We handle pipes, rolls and pole moulds that lie along a 10 m bay, and lift them today with slings and two forklifts.
We need a rail-mounted gantry crane with two tong bridges for the goods' bodies and two hook bridges for their end fittings, five cranes a year.

1. Goods: round, 350 to 600 mm in diameter. 1,000 kg a tong, 200 kg a hook, all at once.
2. Tongs: the goods' axis must move from 1.4 to 2.9 m above the floor. The spacing between tongs must adjust from 1.2 to 3.8 m.
3. Hooks: fittings are hung at any height from 2.8 to 3.7 m.
4. Speeds: all travel 18 m/min, tong lift 7 m/min, hook lift 0.6 m/min.
5. Goods must not swing when travel stops. A supply failure must leave every load held.
6. If a lowered tong strikes a stand, its bridge must stay on the crane.
7. Track: foundations are ready for two 24 kg/m rails, 10 m long, at 2,750 mm centres. The crane must travel 3.5 m on them.
8. Long goods stand out at both ends: nothing fixed may cross the track lower than 3.4 m.
9. Room in travel: 8.6 m long, 4.5 m wide, 7.0 m high.
10. Mass with rails: 9.5 t at most, for the floor.
11. Supply: 380 V three-phase, 50 Hz, 32 A. Unheated, dusty hall.
12. Fitters must reach the machinery on top, with a guard rail at least 1.1 m high along the outer edge.
13. The site crew bolts; it does not weld.
14. Works cost: aim for 90,000 euros a crane.

We build welded special machinery. Steel sections reach us in 6 m lengths, and our laser cuts plate up to 25 mm.

The designer's answer:

**What the crane has to withstand**

1. *Lifting.* I allow about 360 kg for tong, head and guides, so a hoist lifts 1,360 kg: 13.3 kN.
2. *Striking a stand.* The travel drives can peak at 9 kN. With the tongs' soles down at 1,005 mm, that force acts about 3.1 m below the runway. This case, not the payload, sizes guides and hold-downs.

**A portal open at both ends**

3. *Six legs.* Two loaded tong bridges side by side put about 22 kN on one runway. On four legs the 150 x 200 x 10 box would span 4.8 m and dip up to 22,200 x 4,800³ / (48 x 206,000 x 35.2 million) = 7.1 mm. Six legs at 2.4 m cut this to 0.9 mm with the same stock section. Legs are 150 square.
4. *Bracing.* Ties and knee braces stiffen the sides along the track. Only two fixed beams cross it, at deck level; their ledges are lowest, at 3,865 mm.
5. *Joints.* Each leg has M20 flanges, and dowels locate each frame at its middle leg. Beams longer than 6 m are spliced in the shop.

**Four bridges on one runway**

6. *Separate bridges.* A single carriage with fixed tongs can't change their spacing. Four bridges can: buffers meet at 910 mm between tongs, and with the hooks parked outside the tongs reach 4,470 mm.
7. *Bridge drives.* Each bridge has two 0.4 kW gearmotors at 35:1. On 160 mm wheels, 88 N m gives 1.1 kN each. A loaded tong bridge of about 2.26 t needs 0.7 kN at 0.3 m/s², plus about 0.2 kN of rolling resistance.
8. *Gantry drives.* Two 1.1 kW gearmotors at 44:1 give 300 N m each, so 6 kN on 200 mm wheels. The loaded crane, about 10.4 t, needs 3.1 kN at 0.3 m/s² and about 1 kN for rolling.
9. *Guiding.* Wheels on one rail guide. Those on the other have wide treads, so gauge errors don't jam them.

**Stopping the swing**

10. *Guided tongs.* On free ropes 3.3 m long, a stop from 0.33 m/s would swing the load 0.33 x √(3.3 / 9.81) = 0.19 m. So each tong hangs on a rope but is guided by two 200 x 80 x 10 channel posts.
11. *Roller spacing.* A post is 2,710 mm long. Less 2,000 of stroke and 240 of head, 470 remains for the guide, and the heavy rollers sit 430 apart. Levels 1,000 apart would raise the posts' tops from 6,350 to 6,920 mm, only 80 under the hall's limit.
12. *Roller load.* At a strike the lower roller takes 4.5 x 3,333 / 430 = 35 kN. I use 80 mm stud rollers on 450 HB strips in line with the post's web. The post bends with 4.5 kN x 2.9 m / 193,000 mm³ = 68 MPa. Smaller 47 mm rollers guide across the track, where no drive pushes.
13. *Hold-downs.* The strike gives 13.9 kN m a side. Over 395 mm from the far wheel to a claw, that is 35 kN, or about 31 kN after the bridge's own weight. Steel claws 25 mm thick hook under a lip on the runway beam.

**Two lifts for two speeds**

14. *Tongs: rope.* A 6 mm lead screw would have to turn at 7,000 / 6 = 1,170 rpm under 13 kN. A 3 kW motor with a 60:1 reducer and a 220 mm drum in two falls gives about 8 m/min. Its 1.1 kN m lifts 2 x 1,100 / 0.11 = 20 kN. The 70 kN rope carries 6.7 kN.
15. *Hooks: screw.* At 0.6 m/min a screw needs only 100 rpm, and it locks itself. A 12:1 jack with a Tr 30 x 6 screw gives 0.7 m/min. Two 25 mm hardened rods stop it turning and take most of the hook's moment.
16. *Tongs' grip.* A self-locking 20 kN actuator and a cross link move both jaws equally. A tonne on the toes asks about 12 kN of it with some friction and about 15 kN without, an estimate to be tested. At 15 degrees open the lips stand 643 mm apart.

**How five a year are made**

The cost aim rules out patterns and dies.

- Frames: sawn S235 and S355 boxes, with laser-cut plates. The pads' threads and the hoists' bores are finished after welding; the end carriages are welded with a mandrel through their bores.
- The 30 mm roller plates exceed the laser and are cut by plasma.
- Carriage hoods, jaw skins and cabinet: laser-cut and folded.
- Wheels, axles, pins, housings: turned from bar. There are 100 wheels a year in four kinds, too few of each for forging dies.
- Drum: turned, with its rope groove milled. Rope guide: turned acetal.
- Bought: rails, gearmotors, hoist motors and reducers, jacks, actuators, rollers, sealed bearings, cable carriers, switchgear.

**Cables**

- Fixed leads run inside sills, legs and beams; hand holes open the corners.
- Bridge leads of up to 12 mm run in R100 carriers, and the 16 mm supply cable in an R125 carrier. Both exceed 7.5 cable diameters.
- A spring reel feeds each tong.

**Order of assembly**

1. Lay the rails; set on them the sills with wheels and drives.
2. Bolt on leg frames, runways with walkways, cross beams and ladders.
3. Fit the cabinet, deck boxes and carriers.
4. Weld the bridges in the shop. Lower the posts through their rollers and set the eccentrics.
5. Bolt on the hoists, pin in the tongs, reeve the ropes; fit jacks and hooks.
6. Lift the bridges onto the runways, then bolt on the claws.
7. Connect cables; test stops, brakes and overload.

For service, wheel bearings come out in bolted cartridges.

**Check against the brief**

1. Goods: diameters met, as the jaws' lips open to 643 mm and shut to 87 mm. Hoists, ropes and jacks have the force for the payloads; the structure is to be proved by an overload test.
2. Tongs: met. The lift covers axes from 1.27 to 3.12 m for every size; spacing is 0.91 to 4.47 m from buffer to buffer, with the sensors set as under 7.
3. Hooks: met, 2.57 to 3.86 m between switches.
4. Speeds: met, 20.0 m/min gantry, 19.8 bridges, about 8 and 0.7 lifts.
5. Swing: guided, remaining sway to be tested. Loads held: met by spring brakes and self-locking screws. A hoist's brake holds 60 N m where the load asks 13,300 / 2 x 0.11 / 60 = 12 N m, and a tong's actuator holds 40 kN against about 15.
6. Strike: not yet met. The claws are designed to keep the bridge on against the drives' 9 kN only, to be tested. But one wheel then takes about 37 kN, 18.5 kN a bearing, over the static rating of a 6205, about 7.8 kN. These bearings must be replaced after a strike. If one open jaw takes the whole blow at its outer edge, a heavy roller sees about 70 kN. That is as much as its static rating, which must be confirmed on ordering. And 9 kN is only the drives' push: the moving crane's 10,400 x 0.333² / 2 = 577 J would need 64 mm of give at that force, and the posts bend about 9. The whole blow, also on one jaw, must be worked out and posts, claws, rollers and wheels sized for it, at a cost in mass. The model below still lacks this and what stays open under 11 and 12; all must be settled before its release.
7. Travel: met, 3.88 m from buffer to buffer. The end sensors of crane and bridges see an obstacle 0.23 m or more before contact, and there the controller switches to creep speed and doesn't stop the drive. As hard limits they would leave only 3.4 m of travel and 3.5 m between tongs.
8. Lowest cross member: met, 3.865 m.
9. Room: met, 7.87 m long over the cable carriers with the hook bridges parked, 4.07 m wide over the ladders, 6.35 m high with tongs raised. The open cabinet door swings beyond the travel width, so it is opened only at rest: a fail-safe sensor sees the lower lock's tongue, and the gantry travels only with the door locked.
10. Mass: 8.57 t with rails, estimated; to be weighed. What is open under 6, 11 and 12 comes on top, and 0.9 t is left for it.
11. Supply: met. All motors together, 12.7 kW, would draw about 34 A, so the controller never runs the gantry, 5.4 A, with a hoist. That leaves about 28 A. Bearings are sealed, the bridge wheels' 6205 too, since open ones would take in the hall's dust; the cabinet has filters. The cold in the unheated hall is not yet dealt with: the cabinet needs a heater against condensation, and the buyer must name the lowest temperature for drives and switchgear.
12. Guard rail: met, 1.25 m along the outer edge, except the ladder opening. Rails of the same height close the walkways' ends, where a fitter could otherwise step off 4 m up. They pass above the hook bridges' cable carriers, which run out over the ends. Toe boards 100 mm high keep tools from sliding off the outer edges and the ends, where they stop short of the carriers. The ladder opening has no gate, and the inner sides are open. Fitters go up only with the crane isolated, and local rules may ask for more. The ladders climb 4 m without fall protection, which ISO 14122-4 asks for above 3 m; each needs an arrester rail, not in the model yet. The ladder opening needs a self-closing gate, whose spring hinge and stop on the 25 mm stanchions have to be worked out. On the inner sides, which the bridges cross, an anchored line must hold fitters back from the drop; its anchors have to be worked out too. Reach is not met: hoists and jacks stand up to 1.4 m inside the walkways. A removable platform with guard rails, laid across the runways, must give access to them; its frame and fixings have to be worked out.
13. Bolted erection: met. Sills, leg frames, runways, cross beams, ladders and bridges leave the shop welded, and only bolts join them on site.
14. Cost: not costed. Stock sections, bought drives and the absence of dies serve it, but suppliers' prices and shop hours must be added up against the 90,000 euros before release.

One more trade-off: the bridge motors can pull 2.2 kN, more than the wheels grip. Ramps stay at 0.3 m/s², and encoders on idle wheels read the position.

design.py (build123d, millimetres) builds the pieces and their assembly, and ends with product, the parts list, where each made piece names the folder of its shop programs. Part 1 of 5:

FILE: design.py
"""Rail-mounted gantry: a six-legged portal with two tong bridges and two hook bridges on its deck.

x runs across the track, y along it, z up. The far pair of bridges is the near pair turned half round.
"""

import math
from contextlib import contextmanager

from build123d import *


# ---- Track
GAUGE = 2750
HALF = GAUGE / 2
RAIL_H, RAIL_FOOT, RAIL_HEAD, RAIL_WEB = 107, 92, 51, 11  # GB/T 11264, 24 kg/m
RAIL_L, RAIL_END = 10000, 3070
TRACK_STOP_L, TRACK_STOP_W, FISH_HOLES, FISH_Z = 120, 66, (30, 90), 50

# ---- Portal; hollow sections are (width, height, wall)
BEAM = (150, 200, 10)
LEG = (150, 150, 10)
TIE = (100, 120, 6)
BRACE = (100, 100, 6)
CROSS = (100, 150, 8)
LIGHT = (50, 50, 4)
SILL_L, SILL_TOP = 5160, 335
SILL_Z = SILL_TOP - BEAM[1] / 2
DECK_L, DECK_Z = 7740, 4050
SPLICE_Y = 2700  # runway beams, bars and edge tubes are butt welded from stock of 6 m
BEAM_Z, BEAM_LOW = DECK_Z - BEAM[1] / 2, DECK_Z - BEAM[1]
FACE = LEG[0] / 2
LEG_PITCH = 2400
LEG_YS = (-LEG_PITCH, 0, LEG_PITCH)
FLANGE, FLANGE_T, PAD_T = (180, 350), 20, 25
FLANGE_BOLTS = [(x, y) for x in (-50, 50) for y in (-135, 135)]  # M20
DOWEL, DOWEL_HOLE, DOWELS = (16, 40), 16.5, [(50, -102), (50, 102)]  # ISO 2338; they locate each leg frame at its middle leg
PACK_T = 2  # packs, chosen on assembly, fill the room that a rolled or welded member needs to go in
LEG_FOOT, LEG_HEAD = SILL_TOP + PAD_T + FLANGE_T, BEAM_LOW - PAD_T - FLANGE_T
LEG_L = LEG_HEAD - LEG_FOOT
GUSSET = (90, 150, 10)
TIE_Z, TIE_L = 1900, LEG_PITCH - LEG[1]
BRACE_REACH, BRACE_ANGLE = 880, 45
BRACE_PLATE, BRACE_FLANGE_T, BRACE_BOLTS = (200, 170), 15, [(-76, 0), (76, 0)]  # M16
BRACE_Z, BRACE_TOP = BEAM_LOW - BRACE_REACH / math.tan(math.radians(BRACE_ANGLE)), BEAM_LOW - PAD_T - BRACE_FLANGE_T
BRACE_L = (BRACE_TOP - BRACE_Z) / math.cos(math.radians(BRACE_ANGLE))
BRACES = [(y, e, y + e * (FACE + BRACE_L * math.sin(math.radians(BRACE_ANGLE)))) for y, e in ((-LEG_PITCH, -1), (0, -1), (0, 1), (LEG_PITCH, 1))]  # leg, way, head
SMALL_PLATE, SMALL_FLANGE_T, SMALL_PAD_T, SMALL_BOLTS = (130, 80), 6, 12, [(-48, 0), (48, 0)]  # struts and ladders; M10
SMALL_JOINT = SMALL_FLANGE_T + SMALL_PAD_T
STRUT_REACH, STRUT_ANGLE = 400, 35
STRUT_Z, STRUT_TOP = DECK_Z - LIGHT[1] - STRUT_REACH / math.tan(math.radians(STRUT_ANGLE)), DECK_Z - LIGHT[1] - SMALL_JOINT
STRUT_L = (STRUT_TOP - STRUT_Z) / math.cos(math.radians(STRUT_ANGLE))
STRUT_X = FACE + STRUT_L * math.sin(math.radians(STRUT_ANGLE))
CROSS_Y, CROSS_Z = 3750, 3960
CROSS_PLATE, CROSS_FLANGE_T, CROSS_PAD_T = (210, 170), 15, 25
CROSS_BOLTS = [(x, y) for x in (-80, 80) for y in (-55, 55)]  # M16
CROSS_L = GAUGE - BEAM[0] - 2 * (CROSS_FLANGE_T + PACK_T + CROSS_PAD_T)
LEDGE, LEDGE_T = (42, 120), 10  # welded from behind; the cross beam rests on it while it is packed and bolted
WAY_D, OUTLET_D, VENT_D = 50, 25, 8  # cable ways and weld vents
HAND_YS, HAND_DROP, GLAND_D = (-2350, -60, 2350), 30, 32  # hand holes for drawing cables round the corners
OUTLET_Z, BUTTON_Z, SUPPLY_Y, SILL_CAP_T = 620, 1300, 150, 6

# ---- Walkways, railings, ladders
EDGE = 610  # from the rail's middle
SEAT, SEAT_T, STANCHION_FOOT, STANCHION_FOOT_T = 70, 8, (40, 70), 6
OUTRIGGER_L = EDGE - FACE - SEAT_T - LIGHT[0]
OUTRIGGER_YS = (-3120, -LEG_PITCH, -DECK_L / 6, 0, DECK_L / 6, LEG_PITCH, 3120)
WALK_W, WALK_L, WALK_T = 560, DECK_L / 3, 5
WALK_X, END_PLATE_T = 325, 10
RAILING = (25, 25, 3)
RAILING_X, RAILING_H, STANCHION_PITCH, STANCHIONS = 585, 1250, 590, 7
STANCHION_L = RAILING_H - RAILING[1] - STANCHION_FOOT_T
RAILING_L = (STANCHIONS - 1) * STANCHION_PITCH + RAILING[1]
KNEE_RAIL_L, KNEE_RAIL_Z = STANCHION_PITCH - RAILING[1], 610
TOE_BOARD, TOE_GAP = (5, 100), 10  # along the edge the boards pass over the stanchions' feet
END_TOE = (175, 563)  # from the rail's middle; clear of the cable carriers' troughs
STRINGER, STRINGER_R = (30, 30, 3), 90
LADDER_W, LADDER_FOOT = 580, 225
LADDER_REACH, LADDER_HEAD = EDGE - FACE + STRINGER[0] / 2, DECK_Z - SMALL_PLATE[1] / 2
RUNG_D, RUNG_PITCH, RUNG_Z, RUNGS = 20, 300, 330, 13
RUNG_L = LADDER_W - STRINGER[1]
RUNWAY, RUNWAY_L, RUNWAY_STOP_L = 40, 7200, 230
LIP, LIP_EDGE = (80, 15), 125  # a flat that overhangs the beam's inner face, for the bridges' claws
RUNWAY_BAR_L, RUNWAY_END_L = RUNWAY_L / 2 - 20, DECK_L / 2 - SPLICE_Y

# ---- Gantry wheels and their boxes
WHEEL_D, WHEEL_RIM, WHEEL_W, WHEEL_TREAD, WHEEL_BORE = 200, 226, 100, 53.5, 70
# The wheels on one rail guide; those on the other have wide treads that take up the gauge's errors
FLOAT_TREAD, CAR_FLOAT_TREAD = 71, 54
SHIM_T = 1  # under each cartridge, chosen on assembly for 0.2 of end float
WHEEL_Y, WHEEL_Z = 2710, RAIL_H + WHEEL_D / 2
BOX_BACK, BOX_NOSE, BOX_LOW, BOX_T, HOOD_T, HOOD_R = 280, 150, 92, 15, 12, 21
BOX_HIGH = SILL_TOP - WHEEL_Z
BOX_CHIN, BOX_RAKE = -8, 60  # the nose ends under the buffer, and the cheeks are raked back round the cartridge to leave the wheel open
BUFFER_Z, BUFFER = 242, (80, 80, 12)  # diameter, length, stud
ROLLER_BEARING, ROLLER_BEARING_AT = (60, 110, 34), 56  # BS2-2212-2RS
HOUSING = dict(spigot=130, flange=180, seat=FACE + BOX_T + SHIM_T, thick=13, circle=155, screws=6, thread=10)
SEAL = (50, 72, 8)  # DIN 3760
AXLE_D, AXLE_FROM, AXLE_TO = 40, 108, 202
WHEEL_KEY, AXLE_KEY = (20, 12, 80, 7.5), (12, 8, 70, 5)  # DIN 6885: width, height, length, depth in the shaft
KEY_GRIP = 0.02
TORQUE_AT, TORQUE_BUSH = (-95, 170), (40, 42, 16)
ENCODER_SCREWS, MAGNET_H, END_SENSOR_Z, END_LEAD_X = [(-44, 0), (44, 0)], 14, 293, 60

# ---- End carriages
TONG_BRIDGE_Y, HOOK_BRIDGE_Y = 790, 2850
CAR_L, CAR_GAP, CAR_T, CAR_LOW, CAR_TOP = 830, 80, 10, 4115, 4295
CAR_FACE, CAR_HOOD_R = CAR_GAP / 2 + CAR_T, 12
CAR_WHEEL_D, CAR_WHEEL_RIM, CAR_WHEEL_W, CAR_WHEEL_TREAD, CAR_WHEEL_BORE = 160, 190, 76, 42.5, 32
CAR_WHEEL_Y, CAR_WHEEL_Z = 305, DECK_Z + RUNWAY + CAR_WHEEL_D / 2
BALL_BEARING, BALL_RING_D, BALL_BEARING_AT = (25, 52, 15), 33.6, 44  # 6205
CAR_HOUSING = dict(spigot=65, flange=104, seat=CAR_FACE + SHIM_T, thick=15, circle=85, screws=3, thread=8)
CAR_AXLE_D, CAR_AXLE_FROM, CAR_AXLE_TO = 22, 76, 140
CAR_WHEEL_KEY, CAR_AXLE_KEY = (10, 8, 56, 5), (6, 6, 50, 3.5)  # DIN 6885
CAR_TORQUE_AT, CAR_TORQUE_BUSH = (0, 210), (30, 46, 12)
CAR_BUFFER_Z, CAR_BUFFER = 4180, (50, 40, 10)
CAR_REACH = CAR_L / 2 + CAR_BUFFER[1]
SENSOR_D, SENSOR_Z, SENSOR_OUT, SENSOR_RANGE = 12, 4262, 12, 300  # M12 x 1
# Two claws between each carriage's wheels hook under the lip; the gantry's 9 kN at a lowered tong puts 31 kN on one
CLAW_Y, CLAW_T, CLAW_W, CLAW_PLAY, CLAW_ROOM = 90, 25, 45, 2.5, 10
CLAW_SHANK, CLAW_BOLT_ZS, CLAW_HOLE = (50, 188), (105, 168), 13.5  # out from the cheek, up from the deck; M12
CAR_WAY_Z, JUNCTION, JUNCTION_SCREWS = 4252, (440, 90, 120), [(-120, -57), (120, -57)]
GIRDER, HOOK_GIRDER, GIRDER_Y = (80, 180, 8), (100, 160, 8), 190
GIRDER_L = GAUGE - 2 * CAR_FACE
GIRDER_GAP = 2 * GIRDER_Y - GIRDER[0]
GIRDER_WAYS, HOOK_GIRDER_WAY = (-335, 100, 585), (250, 0)

# ---- Posts and their guides
POST, POST_X, POST_TOP, CAP_T = (200, 80, 10), 530, 5640, 10
LIFT_DOWN, LIFT_UP = 1300, 700
HEAD_LOW, HEAD_TOP, HEAD_T = 2930, 3170, 12
POST_L = POST_TOP - HEAD_LOW
POST_BOLT, POST_BOLT_ZS, HEAD_BOLT_HOLE = 45, (50, 190), 17.5  # M16
HEAD_GAP = POST[0] + 2 * PACK_T
GUIDE_X, GUIDE_T = POST_X + POST[1] + 3, 20
GUIDE_LOW, GUIDE_TOP = HEAD_TOP + LIFT_UP, POST_TOP - LIFT_DOWN
ROLLER_D, ROLLER_W, ROLLER_STUD, ROLLER_STUD_L = 47, 24, 20, 40.5  # KRE47, M20 x 1.5
ROLLER_COLLAR, ROLLER_COLLAR_L, ROLLER_THROW = 24, 18, 1  # the eccentric sets each roller against the rolled channel
ROLLER_ZS, ROLLER_HEAD = (3905, 4305), (36, 26, 10)  # the stud's side washers, raceway and socket
LUG_REACH, LUG_Y, LUG_HALF = GUIDE_X - POST_X - POST[2] - ROLLER_D / 2, ROLLER_W / 2 + 1, 25
WEB_X = POST_X - ROLLER_D / 2 - LUG_REACH
# Heavy rollers take the travel drives' push at a lowered tong; they run on hard strips in line with the post's web
STRIP, STRIP_LOW = (25, 8), HEAD_TOP + 10
STRIP_X, STRIP_L = POST_X + STRIP[0] / 2, POST_TOP + CAP_T - STRIP_LOW
FLANGE_ROLLER_D, FLANGE_ROLLER_W, FLANGE_STUD, FLANGE_STUD_L = 80, 35, 30, 63  # KRE80, M30 x 1.5
FLANGE_COLLAR, FLANGE_COLLAR_L, FLANGE_THROW, FLANGE_ROLLER_HEAD = 35, 29, 1.5, (53, 38, 14)
FLANGE_WASHER = (56, 4, 31)  # ISO 7089: diameter, thickness, bore
FLANGE_ROLLER_Y, FLANGE_ROLLER_TOP, FLANGE_ROLLER_SPAN = (POST[0] + FLANGE_ROLLER_D) / 2 + STRIP[1], CAR_TOP + FLANGE_ROLLER_D / 2 + 3, 430
FLANGE_ROLLER_ZS = (FLANGE_ROLLER_TOP - FLANGE_ROLLER_SPAN, FLANGE_ROLLER_TOP)
ROLLER_PLATE_X, ROLLER_PLATE_T, ROLLER_EAR, ROLLER_LEAD_IN = STRIP_X - FLANGE_ROLLER_W / 2 - 1, 30, 45, 0.5
ROLLER_PLATE_BORES = [(s * FLANGE_ROLLER_Y, z + FLANGE_THROW - CAR_LOW) for s in (-1, 1) for z in FLANGE_ROLLER_ZS]
ROLLER_PLATE_CLAMP_D, ROLLER_PLATE_CLAMPS = 9, [(s * 60, z) for s in (-1, 1) for z in (-110, 90)]  # holes that hold the plate while it is bored
WORKING_LIMIT, FINAL_LIMIT = LIFT_UP - 100, LIFT_UP - 50  # lifts at which the two upper switches trip; the brake stops the head in 20
FLAG, FLAG_T, FLAG_Z = (70, 60), 8, CAR_TOP - SENSOR_OUT - SENSOR_RANGE - WORKING_LIMIT
FINAL_Y, FINAL_Z, FINAL_GAP, STRIKER_L, STRIKER_T = -55, 4070, 2.5, 80, 12

# ---- Tong; a jaw's outline runs outward and downward from its pivot
PIVOT_X, PIVOT_Z = 150, 2975
JAW_W, JAW_T, SKIN_T, SKIN_R = 180, 10, 10, 20
JAW_FACE = [(15, -140), (160, -355), (160, -535), (10, -625)]
JAW_BACK = [(10, -670), (280, -670), (280, -320), (130, -90)]
JAW_OPEN, JAW_SHUT = 15, 10
HUB_D, HUB_L, BUSH_D, BUSH_L, BUSH_COLLAR = 60, HEAD_GAP - 8, 32, 30, 3.7
HORN_T, HORN_PIN, LINK_PIN, LINK_T = 20, (80, 160), (-33, 62), 12
LINK_L = 2 * math.hypot(PIVOT_X + LINK_PIN[0], LINK_PIN[1])
ACTUATOR_L, CLEVIS_W = 2 * (PIVOT_X + HORN_PIN[0]), 44
PIN_D, SMALL_PIN_D, PIN_PLAY = 25, 20, 0.08
FORK_GAP, LINK_SHIM = HORN_T + 2, (28, 1)  # plate to EN 10029 is up to 1.3 over size; the shims are chosen on assembly
SHEAVE_Z, SHEAVE_RIM, SHEAVE_W, SHEAVE_GAP = 3340, 244, 36, 44
SHEAVE_BEARING = (25, 62, 25.4)  # 3305
CIRCLIP_GROOVE = (65, 2.15)  # DIN 472, 62 x 2
KEEPER_D, KEEPER_AT = 12, 93
SADDLE = (30, 120)  # each sheave plate's legs, fillet welded on both sides down the head's cheeks
REEL_D, REEL_Z, REEL_SCREWS = 180, 4200, [(-105, 0), (105, 0)]
LEAD_X, LEAD_Y, CLEAT_X, CLEAT_HOLE = 400, 64, 320, 9
LEAD_SAG, LEAD_BOW, LEAD_BEND = 70, (280, 60), 60  # it hangs slack between cleat and motor, which rides with the jaw

# ---- Hoist
HOIST_Z, HOIST_R, HOIST_HALF, HOIST_T = 4610, 200, 260, 15
HOIST_FACING = (352, 1)  # the flange seats are faced and bored in line after welding
HOIST_CLAMPS = [(s * 170, y) for s in (-1, 1) for y in (-140, -245)]  # holes that hold the plate for this
HOIST_IN = HOIST_HALF + HOIST_FACING[1] - HOIST_T
FOOT_X = HOIST_IN + HOIST_T / 2
SHELL_R, SHELL_T, SHELL_ARC = 190, 5, 260
HOIST_SPIGOT, SPIGOT_PLAY, HOIST_CIRCLE, HOIST_SCREWS = 240, 0.08, 305, 4
FOOT, FOOT_T, BEARER_T, FOOT_BOLTS = (80, 510), 12, 20, [(0, -228), (0, 228)]
ROPE_D, DRUM_PITCH_D, GROOVE_PITCH, GROOVES = 11, 220, 13, 15
DRUM_D, DRUM_BORE, DRUM_SEAT, DRUM_FROM, DRUM_TO = 217, 180, 184, -90, 170
GROOVE_FROM, GROOVE_TURN, GROOVE_R = -8 * GROOVE_PITCH, 45, 6  # DIN 15061; it runs out at the drum's end, where the guide is screwed on
CLAMP_AT, CLAMP_ANGLES, DISC_T, DRUM_FLOAT = 120, (210, 240, 270), 20, 1
CLAMP_LOW, CLAMP_TOP, CLAMP_SQUEEZE = 6, 18, 0.8  # above the barrel; how far the plate is drawn into the rope
CLAMP_L, CLAMP_TOE, CLAMP_HEEL = 40, -24, (22, 30)  # round the drum; along it from the bolt
DRUM_BEARING, DRUM_BEARING_AT = (60, 110, 22), -98  # 6212
OUTPUT_D, OUTPUT_KEY, DRUM_HUB_L = 60, (18, 11, 80, 7), 88  # DIN 6885
SHAFT_D, SHAFT_KEY, COUPLING_KEY = 28, (8, 7, 36, 4), (8, 7, 25, 4)  # DIN 6885
COUPLING = (55, 78, 18)  # jaw coupling size 24: diameter, length, gap between the hubs
HOIST_RATIO, REDUCER_END = 60, 475
MOTOR_END, BRAKE_CIRCLE = -400, 170
COWL_R, COWL_END_R, COWL_T, COWL_L, COWL_SKIRT, COWL_SCREW, COWL_FILLET = 135, 95, 1.5, 135, 60, 12, 8
COWL_AT = MOTOR_END + 2 * COWL_SCREW - COWL_L
COWL_VENTS = ((70, 8), (130, 14))  # circle, count
GUIDE_ROD_D, GUIDE_ROD = 16, (0, -150)
RING_D, RING_FROM, NUT_TO, RING_TO = 260, -38, -12, 32  # the rope guide: a nut in the empty groove, and a shroud over the last turns
NUT_BORE, NUT_ROOT, NUT_FLAT, NUT_ANGLE, SHROUD_BORE = 211, 218, 2, 80, DRUM_PITCH_D + ROPE_D + 3  # new rope is up to 5% over size
NUT_FROM, NUT_TURNS = -3.5 * GROOVE_PITCH, 3
RING_WINDOW, RING_TURN, PLUNGER_D, PLUNGER_ANGLES = (104, 16, 7), -20, 12, (80, 170, 260)
FORK_T, FORK_CIRCLE, FORK_ANGLES = 10, 240, (-102, -78)
ANCHOR, ANCHOR_T, ANCHOR_HOLE, ANCHOR_SENSOR = (120, 150), 20, 20.5, 45

WORM_X, WORM_Z, WORM_END = -40, 55, 46  # the worm lies along the track, and its motor points to the deck's end
JACK_PAD, JACK_PAD_T, JACK_BASE, SEAT_FLANGE_T, PILOT_D = (410, 120), 20, (160, 2 * WORM_END), 15, 45
JACK_BASE_X = -12
JACK_BOLTS = [(JACK_BASE_X + x, y) for x in (-66, 66) for y in (-32, 32)]  # M10
SCREW_D, SCREW_LEAD, SCREW_TOP, JACK_H, JACK_RATIO = 30, 6, 5330, 110, 12  # Tr 30 x 6
MOTOR_FLANGE = dict(square=104, circle=115, spigot=95, face=68, thick=12)  # IEC 60072 FF115, M8
JACK_MOTOR_D, JACK_MOTOR_L, JACK_PLUG = 88, 150, (50, 58, 125)  # its terminal box: width, then its middle above and along the worm
ROD_X, ROD_D, ROD_TAP = 157, 25, (12, 24)
COLLAR = dict(flange=86, seat=0, thick=SEAT_FLANGE_T, length=100, circle=68, screws=4, thread=8)
ROD_BUSH = (32, 30)  # ISO 4379; one at each end of a collar's sleeve
HOOK_BAR, HOOK_BAR_T, HOOK_BAR_Z = (370, 70), 20, 3670
JACK_HEAD, JACK_HEAD_H, JACK_HEAD_BOLTS, JACK_PIN_D, JACK_PIN_Z = (150, 60), 30, [(-60, 0), (60, 0)], 6, 21  # M10
ROD_L = SCREW_TOP - HOOK_BAR_Z
HOOK_T, HOOK_DROP, HOOK_REACH = 25, 260, 280
BLADE_ROOT, BLADE_TIP = 50, 65  # the blade's top falls toward the shank, where round goods come to rest
HOOK_UP = CAR_TOP - HOOK_GIRDER[1] - HOOK_BAR_Z - JACK_HEAD_H
HOOK_DOWN = SCREW_TOP - 15 - CAR_TOP - JACK_PAD_T - JACK_H

# ---- Cabinet and wiring
CABINET_Y, CABINET_D, CABINET_W, CABINET_H, CABINET_T, CABINET_LIP = 1425, 260, 900, 850, 3, 40
CABINET_BOLTS = [(x, y) for x in (-35, 35) for y in (-380, 380)]
CABINET_WAYS, SEAL_LIP = (-210, 0, 210), 25
DOOR_T, DOOR_GAP, DOOR_OPEN, GASKET = 2, 4, 110, (12, 6)
HINGE_ZS, HINGE_OUT, HINGE_T, HINGE_PIN, KNUCKLE_D = (150, 700), 7, 3, 6, 12
WALL_SCREWS, STRAP_SCREWS = [(26, -18), (26, 18)], (60, 78)  # from the hinge's pin
LOCK_X, LOCK_ZS, LOCK_D, LOCK_SCREWS, HANDLE_SCREWS = 378, (200, 650), 20, [(0, -18), (0, 18)], [(0, -60), (0, 60)]
# A fail-safe sensor in a block behind the cabinet's lip sees the lower lock's tongue only while the door is locked
SWITCH_BLOCK, SWITCH_AT, SWITCH_SCREWS = (42, 30, 12), -29, (-8, 8)
SWITCH_X = 14 + FINAL_GAP + SENSOR_OUT - CABINET_D / 2 - DOOR_GAP  # the tongue's back lies 14 inside the door
SWITCH_HOLES = [(-1, SWITCH_X + SWITCH_BLOCK[2] / 2, LOCK_ZS[0] + v) for v in SWITCH_SCREWS]
FAN, FAN_SCREWS, VENT_XS, VENT_ZS = (120, 38), [(0, -72), (0, 72)], (-240, -80, 80, 240), (120, 730)  # air in below, out above
PANEL, PANEL_Z, SPACER = (800, 780), 430, (35, 20)
PANEL_SCREWS = [(x, y) for x in (-375, 375) for y in (-365, 365)]
DIN_L, DIN_ROWS, DIN_SCREWS = 790, (240, 0, -160), (-380, 380)  # EN 60715, 35 x 7.5
DIN_MIDDLE, ROW_L, INVERTER_EAR = (-228, -76, 76, 228), 730, 15  # the top row has no rail: its inverters are screwed to the panel
CLINCH = {5: (6.4, 8.7, 2), 6: (8.7, 11, 4)}  # thread: hole, body, height
PANEL_EARTH, FLOOR_EARTH, DOOR_EARTH = (-100, -260), (0, 110), (-160, 200)
BOARD, BOARD_T, BOARD_R, BOARD_HOLE_D, BOARD_AT, STANDOFF_L = (100, 70), 1.6, 2, 3.2, (290, -290), 10
BOARD_HOLES = [(x, y) for x in (-45, 45) for y in (-30, 30)]
BOARD_PLUGS, BOARD_PLUG_Y = (-32, -16, 0, 16, 32), 29
RESISTOR, RESISTOR_ATS, RESISTOR_SCREWS = (80, 300, 70), [(-60, 258), (25, 258)], [(0, -162), (0, 162)]
BUTTON_SCREWS, ISOLATOR_AT, ISOLATOR_WAY, CABINET_BUTTON_AT, AERIAL_AT = [(0, -48), (0, 48)], (-80, 640), 19, (-60, 720), (10, 540)
GANTRY_RESISTOR, GANTRY_RESISTOR_AT, GANTRY_RESISTOR_SCREWS = (60, 165, 30), (-72, 545), [(0, -94), (0, 94)]
SOUNDER, SOUNDER_AT = (68, 72, 45), (25, 720)
DECK_BOX, DECK_BOX_Y, DECK_BOX_SCREWS, DECK_SLOT = (160, 500, 120), 660, [(0, -265), (0, 265)], (80, 220)  # on the beam, under the walkway
BUTTON_PLATE, DECK_BUTTON, DECK_LEAD = (80, 130), (RAILING_X - RAILING[0] / 2 - WALK_T, 325, DECK_Z + 1000), (538, 345)  # at the ladder's head
TRUNK, LANE_CIRCLE = (12, 12, 10, 10, 10, 10, 8), 32  # to each deck box: hoist, control, two travels, tong, jack, encoder bus

# ---- Cable carriers; R is 7.5 cable diameters or more
CARRIER, CARRIER_ROOM, CARRIER_PITCH, CROSSBAR = (73, 35), (57, 25), 46, 22  # outside and inside width and height
CARRIER_SCREWS, BRACKET_T = [(0, -14), (0, 14)], 5.5
TROUGH, TROUGH_END, DECK_TROUGH_L, FLOOR_TROUGH_L = (90, 20, 5), 40, 3050, 2100
CARRIER_X, TOW_Y, TOW_PLATE, TOW_T = 120, 290, (40, 25, 55), 5
TONG_CARRIER, HOOK_CARRIER = dict(radius=100, upper=16, lower=50), dict(radius=100, upper=11, lower=61)  # links in each run
DECK_CARRIERS = {"Tong": (-1, TONG_CARRIER, -TONG_BRIDGE_Y), "Hook": (1, HOOK_CARRIER, HOOK_BRIDGE_Y)}  # the way to its bend; its bridge
CARRIER_LEADS = {"Tong": ((12, -22), (10, -10), (10, 0.5), (12, 12), (8, 23)), "Hook": ((10, -20), (10, -7), (12, 7), (8, 20))}  # diameter, lane
SUPPLY_CARRIER = dict(radius=125, upper=2, lower=43)  # behind the left sill, between the ladder and the drive
SUPPLY_D, SUPPLY_X, SUPPLY_TOW_Y, FEED_X, FEED_Y = 16, 170, 400, 400, -1640
SUPPLY_Z = TROUGH[2] + CARRIER[1] / 2 + 2 * SUPPLY_CARRIER["radius"]

COARSE = {3: 0.5, 5: 0.8, 6: 1, 8: 1.25, 10: 1.5, 12: 1.75, 16: 2, 20: 2.5}  # ISO 261 pitches
CUT = Mode.SUBTRACT
BASE = (Align.CENTER, Align.CENTER, Align.MIN)


# ======== Sketches and features

def outline(points, plane=Plane.XY):
    """A polygon; a third number rounds that corner."""
    with BuildSketch(plane) as sketch:
        Polygon(*[p[:2] for p in points], align=None)
        for x, y, radius in (p for p in points if len(p) > 2):
            fillet(sketch.vertices().sort_by_distance((x, y, 0))[0], radius)
    return sketch.sketch


def oblong(width, height, radius=5, plane=Plane.XY):
    with BuildSketch(plane) as sketch:
        RectangleRounded(width, height, radius)
    return sketch.sketch


def hollow(width, height, wall, plane=Plane.XY):
    """A hot-finished hollow section, EN 10210."""
    with BuildSketch(plane) as sketch:
        RectangleRounded(width, height, 1.5 * wall)
        RectangleRounded(width - 2 * wall, height - 2 * wall, 0.5 * wall, mode=CUT)
    return sketch.sketch


def folded(path, thick, radius):
    """The section of a sheet that lies to the left of a path and is bent at its corners."""
    points = [Vector(p) for p in path]
    ways = [(b - a).normalized() for a, b in zip(points, points[1:])]
    right, left = [], []
    for point, a, b in zip(points, [ways[0], *ways], [*ways, ways[-1]]):
        across = point + Vector(-a.Y - b.Y, a.X + b.X) * (thick / (1 + a.dot(b)))
        turn = a.cross(b).Z
        right.append((point.X, point.Y, radius + thick * (turn > 0)) if turn else (point.X, point.Y))
        left.append((across.X, across.Y, radius + thick * (turn < 0)) if turn else (across.X, across.Y))
    return outline(right + left[::-1])


def stepped(start, *steps, edge=1.0):
    """A turned contour (diameter, z) from steps (diameter, up to z), with lead-in chamfers; a negative edge gives a bore's."""
    points = []
    for k, (d, end) in enumerate(steps):
        rises = [math.copysign(1, edge) * (d - steps[n][0]) / 4 if 0 <= n < len(steps) else abs(edge) for n in (k - 1, k + 1)]
        first, last = (min(max(rise, 0), abs(edge)) for rise in rises)
        points += [(d - math.copysign(2 * first, edge), start), (d, start + first)] if first else [(d, start)]
        points += [(d, end - last), (d - math.copysign(2 * last, edge), end)] if last else [(d, end)]
        start = end
    return points


def half_section(outer, inner=None):
    inner = inner or [(0, outer[0][1]), (0, outer[-1][1])]
    return outline([(d / 2, z) for d, z in outer + inner[::-1]], Plane.XZ)


def circle_of(diameter, count, start=90):
    turns = [math.radians(start + 360 * k / count) for k in range(count)]
    return [(diameter / 2 * math.cos(t), diameter / 2 * math.sin(t)) for t in turns]


def rod(diameter, start, end, mode=Mode.ADD):
    run = Vector(end) - Vector(start)
    with Locations(Plane(start, z_dir=run)):
        Cylinder(diameter / 2, run.length, align=BASE, mode=mode)


def holes(points, diameter, top, bottom=0):
    with Locations(*[(x, y, bottom) for x, y in points]):
        Cylinder(diameter / 2, top - bottom, align=BASE, mode=CUT)


def block(xs, ys, zs, mode=Mode.ADD):
    with Locations((sum(xs) / 2, sum(ys) / 2, sum(zs) / 2)):
        Box(*(abs(b - a) for a, b in (xs, ys, zs)), mode=mode)


def hexagon(flats, z=0):
    with BuildSketch(Plane.XY.offset(z)) as sketch:
        RegularPolygon(flats / 2, 6, major_radius=False)
    return sketch.sketch


def key_shape(key, shaft, middle):
    """A round-ended key's outline on the floor of its seat, on the +x side of a shaft."""
    with BuildSketch(Plane((shaft / 2 - key[3], 0, middle), x_dir=(0, 0, 1), z_dir=(1, 0, 0))) as sketch:
        SlotOverall(key[2], key[0])
    return sketch.sketch


def keyway_top(key, shaft):
    return shaft / 2 - key[3] + key[1] + 0.3


def keyway(key, shaft, zs):
    block((0, keyway_top(key, shaft)), (-key[0] / 2, key[0] / 2), zs, CUT)


# ======== Portal

# Cross holes in sections: (mouth, direction, diameter, depth); z runs along the section
SILL_HOLES = [*[((0, BEAM[1] / 2, SILL_L / 2 + y), (0, -1, 0), WAY_D, BEAM[2]) for y in LEG_YS], *[((FACE, 0, SILL_L / 2 + y), (-1, 0, 0), WAY_D, BEAM[2]) for y in HAND_YS]]
CABINET_SILL_HOLES = [*SILL_HOLES, *[((0, BEAM[1] / 2, SILL_L / 2 + CABINET_Y + y), (0, -1, 0), WAY_D, BEAM[2]) for y in CABINET_WAYS]]
CABINET_SILL_TAPS = [((-x, BEAM[1] / 2, SILL_L / 2 + CABINET_Y + y), (0, -1, 0), d, BEAM[2]) for spots, d in ((CABINET_BOLTS, 10), ([FLOOR_EARTH], 6)) for x, y in spots]
GLAND_TAP = [((FACE, SUPPLY_Z - SILL_Z, SILL_L / 2 + SUPPLY_Y), (-1, 0, 0), GLAND_D, BEAM[2])]
BEAM_HOLES = [*[((0, -BEAM[1] / 2, SPLICE_Y + y), (0, 1, 0), WAY_D, BEAM[2]) for y in LEG_YS], ((-FACE, 0, SPLICE_Y + DECK_BOX_Y), (1, 0, 0), WAY_D, BEAM[2]),
              *[((-FACE, -HAND_DROP, SPLICE_Y + y), (1, 0, 0), WAY_D, BEAM[2]) for y in HAND_YS]]
BEAM_TAPS = [((-FACE, 0, SPLICE_Y + DECK_BOX_Y + y), (1, 0, 0), 6, BEAM[2]) for _, y in DECK_BOX_SCREWS]
BEAM_END_HOLES = [((s * FACE, 0, CROSS_Y - SPLICE_Y), (-s, 0, 0), WAY_D, BEAM[2]) for s in (1, -1)]
CORNER_LEG_HOLES = [((0, FACE, OUTLET_Z - LEG_FOOT), (0, -1, 0), OUTLET_D, LEG[2])]
MIDDLE_LEG_HOLES = [((0, FACE, BUTTON_Z - LEG_FOOT), (0, -1, 0), OUTLET_D, LEG[2])]
MIDDLE_LEG_TAPS = [((x, FACE, BUTTON_Z - LEG_FOOT + z), (0, -1, 0), 5, LEG[2]) for x, z in BUTTON_SCREWS]
STANCHION_HOLES = [((0, RAILING[1] / 2, KNEE_RAIL_Z), (0, -1, 0), 5, RAILING[1]), ((0, RAILING[1] / 2, 30), (0, -1, 0), 5, RAILING[2])]
TROUGH_TAPS = [((y, TROUGH[2], TROUGH_END), (0, -1, 0), 5, TROUGH[2]) for _, y in CARRIER_SCREWS]
GIRDER_HOLES = [((0, s * GIRDER[1] / 2, GIRDER_L / 2 + x), (0, -s, 0), OUTLET_D, GIRDER[2]) for x in GIRDER_WAYS for s in (1, -1)]
HOOK_GIRDER_HOLES = [*[((0, s * HOOK_GIRDER[1] / 2, GIRDER_L / 2 + x), (0, -s, 0), PILOT_D + 5, HOOK_GIRDER[2]) for x in (-ROD_X, 0, ROD_X) for s in (1, -1)],
                     ((HOOK_GIRDER_WAY[1], HOOK_GIRDER[1] / 2, GIRDER_L / 2 + HOOK_GIRDER_WAY[0]), (0, -1, 0), OUTLET_D, HOOK_GIRDER[2])]


def vent(section, length):
    return [((0, -section[1] / 2, length / 2), (0, 1, 0), VENT_D, section[2])]


def cross_holes(listed):
    for mouth, way, diameter, depth in listed:
        rod(diameter, mouth, Vector(mouth) + Vector(way) * depth, CUT)


def blind_taps(listed):
    """Threads to their depth, with the tap drill's hole two pitches deeper."""
    cross_holes(listed + [(mouth, way, round(d - COARSE[d] + 0.01, 1), depth + 2 * COARSE[d]) for mouth, way, d, depth in listed])


def member(section, length, drilled=()):
    with BuildPart() as part:
        extrude(hollow(*section), length)
        cross_holes(drilled)
    return part.part


def channel(section, length, drilled):
    half, high, wall = section[0] / 2, section[1], section[2]
    with BuildPart() as part:
        extrude(outline([(-half, 0), (half, 0), (half, high), (half - wall, high), (half - wall, wall), (wall - half, wall), (wall - half, high), (-half, high)]), length)
        cross_holes(drilled)
    return part.part


def raker(section, length, angle):
    """Leans out from an upright by the angle; mitred against the upright and against what it carries."""
    sin, cos = math.sin(math.radians(angle)), math.cos(math.radians(angle))
    with BuildPart() as part:
        extrude(hollow(*section, Plane.XY.offset(-section[1])), length + 2 * section[1])
        split(bisect_by=Plane((0, 0, 0), z_dir=(0, -cos, sin)))
        split(bisect_by=Plane((0, 0, length), z_dir=(0, -sin, -cos)))
        cross_holes(vent(section, length))
    return part.part


def bolting_plate(size, thick, bolts, bolt_hole, way=0, dowel=0):
    with BuildPart() as part:
        extrude(oblong(*size, 10), thick)
        holes(bolts, bolt_hole, thick)
        if way:
            holes([(0, 0)], way, thick)
        if dowel:
            holes(DOWELS, dowel, thick)
    return part.part


def round_bar(diameter, length, bore=0):
    with BuildPart() as part:
        Cylinder(diameter / 2, length, align=BASE)
        if bore:
            holes([(0, 0)], bore, length)
    return part.part


def turned(outer, inner=None):
    with BuildPart() as part:
        revolve(half_section(outer, inner), Axis.Z)
    return part.part


def make_sill():
    return member(BEAM, SILL_L, SILL_HOLES)


def make_cabinet_sill():
    return member(BEAM, SILL_L, CABINET_SILL_HOLES + CABINET_SILL_TAPS + GLAND_TAP)


def make_runway_beam():
    return member(BEAM, 2 * SPLICE_Y, BEAM_HOLES + BEAM_TAPS)


def make_runway_end():
    return member(BEAM, RUNWAY_END_L, BEAM_END_HOLES)


def make_corner_leg():
    return member(LEG, LEG_L, CORNER_LEG_HOLES)


def make_middle_leg():
    return member(LEG, LEG_L, MIDDLE_LEG_HOLES + MIDDLE_LEG_TAPS)


def make_side_tie():
    return member(TIE, TIE_L, vent(TIE, TIE_L))


def make_knee_brace():
    return raker(BRACE, BRACE_L, BRACE_ANGLE)


def make_walkway_strut():
    return raker(LIGHT, STRUT_L, STRUT_ANGLE)


def make_cross_beam():
    return member(CROSS, CROSS_L)


def make_leg_flange():
    return bolting_plate(FLANGE, FLANGE_T, FLANGE_BOLTS, 22, WAY_D + 20, DOWEL_HOLE)


def make_leg_pad():
    return bolting_plate(FLANGE, PAD_T, FLANGE_BOLTS, 20, WAY_D + 20, DOWEL[0])


def make_cross_flange():
    return bolting_plate(CROSS_PLATE, CROSS_FLANGE_T, CROSS_BOLTS, 18, WAY_D + 25)


def make_cross_pad():
    return bolting_plate(CROSS_PLATE, CROSS_PAD_T, CROSS_BOLTS, 16, WAY_D + 35)


def make_cross_pack():
    return bolting_plate(CROSS_PLATE, PACK_T, CROSS_BOLTS, 18, WAY_D + 35)


def make_cross_ledge():
    with BuildPart() as part:
        extrude(oblong(*LEDGE), LEDGE_T)
    return part.part


def make_brace_flange():
    return bolting_plate(BRACE_PLATE, BRACE_FLANGE_T, BRACE_BOLTS, 19)


def make_brace_pad():
    return bolting_plate(BRACE_PLATE, PAD_T, BRACE_BOLTS, 16)


def make_small_flange():
    return bolting_plate(SMALL_PLATE, SMALL_FLANGE_T, SMALL_BOLTS, 12)


def make_small_pad():
    return bolting_plate(SMALL_PLATE, SMALL_PAD_T, SMALL_BOLTS, 10)


def make_sill_cap():
    wide, high = (size - 2 * BEAM[2] - 0.2 for size in BEAM[:2])
    with BuildPart() as part:
        extrude(oblong(wide, high, 8), SILL_CAP_T)
        holes([(s * END_LEAD_X, z) for s in (-1, 1) for z in (END_SENSOR_Z - SILL_Z, -40)], OUTLET_D, SILL_CAP_T)
    return part.part


def make_gusset():
    foot, high, thick = GUSSET
    with BuildPart() as part:
        extrude(outline([(12, 0), (foot, 0), (foot, 20), (20, high), (0, high), (0, 12)]), thick)
    return part.part


def make_seat_plate():
    with BuildPart() as part:
        extrude(oblong(SEAT, SEAT), SEAT_T)
    return part.part


def make_stanchion_foot():
    with BuildPart() as part:
        extrude(oblong(*STANCHION_FOOT), STANCHION_FOOT_T)
    return part.part


def make_outrigger():
    return member(LIGHT, OUTRIGGER_L, vent(LIGHT, OUTRIGGER_L))


def make_edge_tube():
    return member(LIGHT, DECK_L / 2, vent(LIGHT, DECK_L / 2))


def make_deck_end_plate():
    with BuildPart() as part:
        extrude(outline([(-FACE, -BEAM[1], 5), (FACE, -BEAM[1], 5), (EDGE, -LIGHT[1], 5), (EDGE, 0, 5), (-FACE, 0, 5)]), END_PLATE_T)
        holes([(40, -60)], OUTLET_D, END_PLATE_T)
    return part.part


def make_walkway_plate():
    with BuildPart() as part:
        extrude(oblong(WALK_W, WALK_L - 2), WALK_T)
    return part.part


def make_landing_plate():
    with BuildPart() as part:
        extrude(oblong(WALK_W, WALK_L - 2), WALK_T)
        extrude(oblong(*DECK_SLOT, 15, Plane((CARRIER_X - WALK_X, DECK_BOX_Y, 0))), WALK_T, mode=CUT)
        holes([(DECK_LEAD[0] - WALK_X, DECK_LEAD[1])], OUTLET_D, WALK_T)
    return part.part


def make_deck_trough():
    return channel(TROUGH, DECK_TROUGH_L, TROUGH_TAPS)


def make_floor_trough():
    return channel(TROUGH, FLOOR_TROUGH_L, TROUGH_TAPS)


def make_tow_plate():
    root, (reach, tip, heel) = FACE - SUPPLY_X, TOW_PLATE
    with BuildPart() as part:
        extrude(outline([(root, -heel), (reach, -tip, 8), (reach, tip, 8), (root, heel)]), TOW_T)
        holes([(y, x) for x, y in CARRIER_SCREWS], 5.5, TOW_T)
    return part.part


def make_button_plate():
    return bolting_plate(BUTTON_PLATE, WALK_T, BUTTON_SCREWS, 5)


def make_stanchion():
    return member(RAILING, STANCHION_L, STANCHION_HOLES)


def make_handrail():
    return member(RAILING, RAILING_L)


def make_knee_rail():
    return member(RAILING, KNEE_RAIL_L)


def make_end_post():
    """Stands on the runway beam and carries the rails across the walkway's end."""
    return member(RAILING, STANCHION_L + WALK_T, [((RAILING[0] / 2, 0, KNEE_RAIL_Z), (-1, 0, 0), 5, RAILING[2]), STANCHION_HOLES[1]])


def make_end_rail():
    return member(RAILING, STANCHION_PITCH)


def make_toe_board():
    with BuildPart() as part:
        Box(*TOE_BOARD, RAILING_L, align=BASE)
    return part.part


def make_end_toe_board():
    with BuildPart() as part:
        Box(*TOE_BOARD, END_TOE[1] - END_TOE[0], align=BASE)
    return part.part


def make_ladder_stringer():
    with BuildPart() as part:
        with BuildLine() as path:
            FilletPolyline((0, 0, 0), (LADDER_REACH, 0, 0), (LADDER_REACH, 0, DECK_Z - LADDER_FOOT), radius=STRINGER_R)
        sweep(hollow(*STRINGER, Plane.YZ), path.line)
    return part.part


def make_rung():
    return round_bar(RUNG_D, RUNG_L)


def make_runway_bar():
    with BuildPart() as part:
        Box(RUNWAY, RUNWAY, RUNWAY_BAR_L, align=BASE)
    return part.part


def make_runway_lip():
    with BuildPart() as part:
        Box(*LIP, RUNWAY_BAR_L, align=BASE)
    return part.part


def make_runway_stop():
    return member(LIGHT, RUNWAY_STOP_L)


# ======== Wheel sets; z runs along the axle from the wheel's middle

def wheel_contours(tread_d, rim, width, tread, bore):
    side = [(tread_d, tread / 2), (rim, tread / 2 + 2), (rim, width / 2 - 1), (rim - 2, width / 2)]
    return [(d, -z) for d, z in side[::-1]] + side, stepped(-width / 2, (bore, width / 2), edge=-1)


def housing_contours(size, bearing, at, through=()):
    """A flanged cartridge; the outer ring slides up to a shoulder in its H7 seat, and the end is blind unless steps lead through it."""
    start, shoulder, end = at - 2, at + bearing[2], size["seat"] + size["thick"]
    outer = stepped(start, (size["spigot"] - 0.06, size["seat"]), (size["flange"], end))
    steps = [(bearing[1] + 0.02, shoulder), (bearing[1] - 7, shoulder + 3)]
    if through:
        return outer, stepped(start, *steps, *through, edge=-0.5)
    return outer, stepped(start, *steps, edge=-0.5)[:-2] + [steps[1], (0, steps[1][1]), (0, end)]


def axle_contour(bore, width, bearing, at, *more):
    """The keyed wheel is pushed up to a collar, and a spacer and the far bearing keep it there; the journals are m5."""
    journal, end = bearing[0] + (0.02 if bearing[0] > 50 else 0.01), at + bearing[2]
    return stepped(-end, (journal, 0.5 - width / 2), (bore - 0.02, width / 2), (bore + 7, at - 2), (bore, at), (journal, end), *more)


def spacer_contours(bore, width, bearing, at):
    """Bevelled so that it meets the inner ring alone."""
    return [(bore + 6, width / 2), (bore + 7, width / 2 + 0.5), (bore + 7, at - 2), (bore, at)], stepped(width / 2, (bearing[0] + 0.2, at), edge=-0.3)


WHEEL_SPACER = spacer_contours(WHEEL_BORE, WHEEL_W, ROLLER_BEARING, ROLLER_BEARING_AT)
CAR_WHEEL_SPACER = spacer_contours(CAR_WHEEL_BORE, CAR_WHEEL_W, BALL_BEARING, BALL_BEARING_AT)
FLOAT_WHEEL_CONTOURS = wheel_contours(WHEEL_D, WHEEL_RIM, WHEEL_W, FLOAT_TREAD, WHEEL_BORE)
CAR_FLOAT_WHEEL_CONTOURS = wheel_contours(CAR_WHEEL_D, CAR_WHEEL_RIM, CAR_WHEEL_W, CAR_FLOAT_TREAD, CAR_WHEEL_BORE)
WHEEL_CONTOURS = wheel_contours(WHEEL_D, WHEEL_RIM, WHEEL_W, WHEEL_TREAD, WHEEL_BORE)
CAR_WHEEL_CONTOURS = wheel_contours(CAR_WHEEL_D, CAR_WHEEL_RIM, CAR_WHEEL_W, CAR_WHEEL_TREAD, CAR_WHEEL_BORE)
HOUSING_END, CAR_HOUSING_END = (size["seat"] + size["thick"] for size in (HOUSING, CAR_HOUSING))
BLIND_HOUSING = housing_contours(HOUSING, ROLLER_BEARING, ROLLER_BEARING_AT)
OPEN_HOUSING = housing_contours(HOUSING, ROLLER_BEARING, ROLLER_BEARING_AT, [(SEAL[0] + 8, HOUSING_END - SEAL[2]), (SEAL[1], HOUSING_END)])
CAR_BLIND_HOUSING = housing_contours(CAR_HOUSING, BALL_BEARING, BALL_BEARING_AT)
CAR_OPEN_HOUSING = housing_contours(CAR_HOUSING, BALL_BEARING, BALL_BEARING_AT, [(BALL_BEARING[0] + 2, CAR_HOUSING_END)])
IDLE_AXLE = axle_contour(WHEEL_BORE, WHEEL_W, ROLLER_BEARING, ROLLER_BEARING_AT)
DRIVE_AXLE = axle_contour(WHEEL_BORE, WHEEL_W, ROLLER_BEARING, ROLLER_BEARING_AT, (SEAL[0], AXLE_FROM), (AXLE_D - 0.03, AXLE_TO))
CAR_IDLE_AXLE = axle_contour(CAR_WHEEL_BORE, CAR_WHEEL_W, BALL_BEARING, BALL_BEARING_AT)
CAR_DRIVE_AXLE = CAR_IDLE_AXLE[:-2] + stepped(0, (BALL_BEARING[0] + 0.01, CAR_AXLE_FROM), (CAR_AXLE_D - 0.03, CAR_AXLE_TO), edge=0.4)[2:]
AXLE_TAP, IDLE_AXLE_TAP, CAR_AXLE_TAP = (16, 30), (10, 18), (8, 20)  # thread, depth
WHEEL_HOOD_PATH = [(BOX_NOSE, BOX_CHIN), (BOX_NOSE, BOX_HIGH), (SILL_L / 2 - WHEEL_Y, BOX_HIGH)]
WHEEL_HOOD_TAPS = [((BOX_NOSE, BUFFER_Z - WHEEL_Z, FACE), (-1, 0, 0), BUFFER[2], HOOD_T)]
WHEEL_SENSOR_TAP = [((BOX_NOSE, END_SENSOR_Z - WHEEL_Z, FACE), (-1, 0, 0), SENSOR_D, HOOD_T)]
CAR_HOOD_PATH = [(s * CAR_L / 2, z - CAR_WHEEL_Z) for s, z in ((1, CAR_LOW - 15), (1, CAR_TOP), (-1, CAR_TOP), (-1, CAR_LOW - 15))]

CAR_HOOD_TAPS = [((s * CAR_L / 2, CAR_BUFFER_Z - CAR_WHEEL_Z, CAR_GAP / 2), (-s, 0, 0), CAR_BUFFER[2], CAR_T) for s in (-1, 1)]
CAR_SENSOR_TAP = [((CAR_L / 2, SENSOR_Z - CAR_WHEEL_Z, CAR_GAP / 2), (-1, 0, 0), SENSOR_D, CAR_T)]
CLAW_HOLES = [((CAR_FACE + CLAW_SHANK[0], z, CLAW_T / 2), (-1, 0, 0), CLAW_HOLE, CLAW_SHANK[0]) for z in CLAW_BOLT_ZS]


def wheel(contours, bore, width, key):
    with BuildPart() as part:
        revolve(half_section(*contours), Axis.Z)
        keyway(key, bore, (-width / 2, width / 2))
    return part.part


def housing(contours, size, tapped=()):
    end = size["seat"] + size["thick"]
    with BuildPart() as part:
        revolve(half_section(*contours), Axis.Z)
        holes(circle_of(size["circle"], size["screws"]), size["thread"] + 1, end, size["seat"])
        if tapped:
            holes(tapped, 5, end, size["seat"] - 3)
    return part.part


def axle(contour, tap=None, keys=()):
    end = contour[-1][1]
    with BuildPart() as part:
        revolve(half_section(contour), Axis.Z)
        for key, shaft, middle in keys:
            extrude(key_shape((key[0] - KEY_GRIP, *key[1:]), shaft, middle), key[1], mode=CUT)
        if tap:
            holes([(0, 0)], tap[0], end, end - tap[1])
    return part.part


AXLE_KEYS = [(WHEEL_KEY, WHEEL_BORE, 0), (AXLE_KEY, AXLE_D, (AXLE_FROM + AXLE_TO) / 2)]
CAR_AXLE_KEYS = [(CAR_WHEEL_KEY, CAR_WHEEL_BORE, 0), (CAR_AXLE_KEY, CAR_AXLE_D, (CAR_AXLE_FROM + CAR_AXLE_TO) / 2)]


def make_gantry_wheel():
    return wheel(WHEEL_CONTOURS, WHEEL_BORE, WHEEL_W, WHEEL_KEY)


def make_bridge_wheel():
    return wheel(CAR_WHEEL_CONTOURS, CAR_WHEEL_BORE, CAR_WHEEL_W, CAR_WHEEL_KEY)


def make_gantry_float_wheel():
    return wheel(FLOAT_WHEEL_CONTOURS, WHEEL_BORE, WHEEL_W, WHEEL_KEY)


def make_bridge_float_wheel():
    return wheel(CAR_FLOAT_WHEEL_CONTOURS, CAR_WHEEL_BORE, CAR_WHEEL_W, CAR_WHEEL_KEY)


def make_gantry_spacer():
    return turned(*WHEEL_SPACER)


def make_bridge_spacer():
    return turned(*CAR_WHEEL_SPACER)


def shim(size):
    with BuildPart() as part:
        Cylinder(size["flange"] / 2, SHIM_T, align=BASE)
        holes([(0, 0)], size["spigot"] + 1, SHIM_T)
        holes(circle_of(size["circle"], size["screws"]), size["thread"] + 1, SHIM_T)
    return part.part


def make_gantry_shim():
    return shim(HOUSING)


def make_bridge_shim():
    return shim(CAR_HOUSING)


def make_gantry_blind_housing():
    return housing(BLIND_HOUSING, HOUSING)


def make_gantry_open_housing():
    return housing(OPEN_HOUSING, HOUSING, ENCODER_SCREWS)


def make_bridge_blind_housing():
    return housing(CAR_BLIND_HOUSING, CAR_HOUSING)


def make_bridge_open_housing():
    return housing(CAR_OPEN_HOUSING, CAR_HOUSING, ENCODER_SCREWS)


def make_gantry_idle_axle():
    return axle(IDLE_AXLE, IDLE_AXLE_TAP, AXLE_KEYS[:1])


def make_gantry_drive_axle():
    return axle(DRIVE_AXLE, AXLE_TAP, AXLE_KEYS)


def make_bridge_idle_axle():
    return axle(CAR_IDLE_AXLE, IDLE_AXLE_TAP, CAR_AXLE_KEYS[:1])


def make_bridge_drive_axle():
    return axle(CAR_DRIVE_AXLE, CAR_AXLE_TAP, CAR_AXLE_KEYS)


def make_wheel_cheek():
    heel = BOX_LOW * math.tan(math.radians(BOX_RAKE / 2))
    throat = heel + (BOX_LOW + BOX_CHIN) / math.tan(math.radians(BOX_RAKE))
    with BuildPart() as part:
        extrude(outline([(-BOX_BACK, -50, 10), (-130, -BOX_LOW, 10), (heel, -BOX_LOW, BOX_LOW), (throat, BOX_CHIN, 15), (BOX_NOSE, BOX_CHIN, 5), (BOX_NOSE, BOX_HIGH, HOOD_R + HOOD_T),
                         (-130, BOX_HIGH), (-BOX_BACK, BOX_HIGH - 40, 10)]), BOX_T)
        holes([(0, 0)], HOUSING["spigot"], BOX_T)
        holes(circle_of(HOUSING["circle"], HOUSING["screws"]), HOUSING["thread"], BOX_T)
    return part.part


def make_wheel_hood():
    with BuildPart() as part:
        extrude(folded(WHEEL_HOOD_PATH, HOOD_T, HOOD_R), BEAM[0])
        cross_holes(WHEEL_HOOD_TAPS + WHEEL_SENSOR_TAP)
    return part.part


def torque_lug(width, drop, thick, hole):
    with BuildPart() as part:
        extrude(outline([(-width / 2, -drop), (width / 2, -drop), (width / 2, width / 2, width / 3), (-width / 2, width / 2, width / 3)]), thick)
        holes([(0, 0)], hole, thick)
    return part.part


def make_gantry_torque_lug():
    return torque_lug(64, TORQUE_AT[1] - BOX_HIGH, BOX_T, TORQUE_BUSH[2] + 2)


def make_bridge_torque_lug():
    return torque_lug(44, CAR_WHEEL_Z + CAR_TORQUE_AT[1] - CAR_TOP, CAR_T, CAR_TORQUE_BUSH[2] + 1.5)


def carriage_cheek(claw_taps=()):
    low, top, way = (z - CAR_WHEEL_Z for z in (CAR_LOW, CAR_TOP, CAR_WAY_Z))
    with BuildPart() as part:
        extrude(outline([(-CAR_L / 2, low, 5), (CAR_L / 2, low, 5), (CAR_L / 2, top, CAR_HOOD_R + CAR_T), (-CAR_L / 2, top, CAR_HOOD_R + CAR_T)]), CAR_T)
        for y in (-CAR_WHEEL_Y, CAR_WHEEL_Y):
            holes([(y, 0)], CAR_HOUSING["spigot"], CAR_T)
            holes([(y + u, v) for u, v in circle_of(CAR_HOUSING["circle"], CAR_HOUSING["screws"])], CAR_HOUSING["thread"], CAR_T)
        for y, width in ((-GIRDER_Y, 56), (0, 76), (GIRDER_Y, 56)):
            extrude(oblong(width, 40, 10, Plane((y, way, 0))), CAR_T, mode=CUT)
        holes([(u, way + v) for u, v in JUNCTION_SCREWS], 6, CAR_T)
        if claw_taps:
            holes(claw_taps, 12, CAR_T)
    return part.part


def make_carriage_cheek():
    return carriage_cheek()


def make_inner_cheek():
    return carriage_cheek([(e * CLAW_Y, DECK_Z + z - CAR_WHEEL_Z) for e in (-1, 1) for z in CLAW_BOLT_ZS])


def make_carriage_hood():
    with BuildPart() as part:
        extrude(folded(CAR_HOOD_PATH, CAR_T, CAR_HOOD_R), CAR_GAP)
        cross_holes(CAR_HOOD_TAPS + CAR_SENSOR_TAP)
    return part.part


def make_claw():
    (shank, top), tip, throat = CLAW_SHANK, FACE + CLAW_ROOM, LIP_EDGE + CLAW_ROOM
    seat, back, sole, arm = CAR_FACE + shank, throat + CLAW_W, -CLAW_PLAY - CLAW_W, LIP[1] + CLAW_ROOM
    with BuildPart() as part:
        extrude(outline([(tip, -CLAW_PLAY, 2), (tip, -25, 5), (throat, sole, 20), (back, sole, 25), (back, arm + 30, 30), (seat, CLAW_BOLT_ZS[0] - 22, 8), (seat, top, 4), (CAR_FACE, top, 2),
                         (CAR_FACE, arm, 20), (throat, arm, 10), (throat, -CLAW_PLAY, 8)]), CLAW_T)
        cross_holes(CLAW_HOLES)
    return part.part


def make_carriage_cover():
    with BuildPart() as part:
        extrude(oblong(460, 110, 5, Plane((0, -15, 0))), 3)
        holes(JUNCTION_SCREWS, 6.6, 3)
    return part.part


# ======== Tong bridge, guides and head

POST_HOLES = [((s * POST[0] / 2, POST_BOLT, z), (-s, 0, 0), 17.5, POST[2]) for s in (-1, 1) for z in POST_BOLT_ZS]


def make_hoist_girder():
    return member(GIRDER, GIRDER_L, GIRDER_HOLES)


def make_hoist_bearer():
    return bolting_plate(FOOT, BEARER_T, FOOT_BOLTS, 16)


def make_guide_plate():
    """The flange rollers go in past its cut corners; its foot stops the head's cheeks, and its top the post's cap."""
    room = FLANGE_ROLLER_D / 2 + 4
    neck, low, high = FLANGE_ROLLER_Y - room, FLANGE_ROLLER_ZS[0] + room - GUIDE_LOW, FLANGE_ROLLER_ZS[1] - room - GUIDE_LOW
    side = [(HEAD_GAP / 2 + HEAD_T + 4, 0, 2), (neck, 24, 20), (neck, low, 35), (GIRDER_GAP / 2, low, 5), (GIRDER_GAP / 2, high, 5), (neck, high, 35), (neck, GUIDE_TOP - GUIDE_LOW, 3)]
    with BuildPart() as part:
        extrude(outline(side + [(-p[0], *p[1:]) for p in side[::-1]]), GUIDE_T)
        holes([(FINAL_Y, FINAL_Z - GUIDE_LOW)], SENSOR_D, GUIDE_T)
    return part.part


def make_guide_web():
    side = [(60, ROLLER_ZS[0] - LUG_HALF - 10 - CAR_LOW, 10), (GIRDER_GAP / 2, 15), (GIRDER_GAP / 2, GIRDER[1] - 15), (60, ROLLER_ZS[1] + LUG_HALF + 10 - CAR_LOW, 10)]
    with BuildPart() as part:
        extrude(outline(side + [(-p[0], *p[1:]) for p in side[::-1]]), GUIDE_T)
        holes([(x, REEL_Z - CAR_LOW) for x, _ in REEL_SCREWS], 6, GUIDE_T)
    return part.part


def make_roller_lug():
    with BuildPart() as part:
        extrude(outline([(-21, -LUG_HALF, 12), (LUG_REACH, -LUG_HALF), (LUG_REACH, LUG_HALF), (-21, LUG_HALF, 12)]), GUIDE_T)
        holes([(0, ROLLER_THROW)], ROLLER_COLLAR, GUIDE_T)
    return part.part
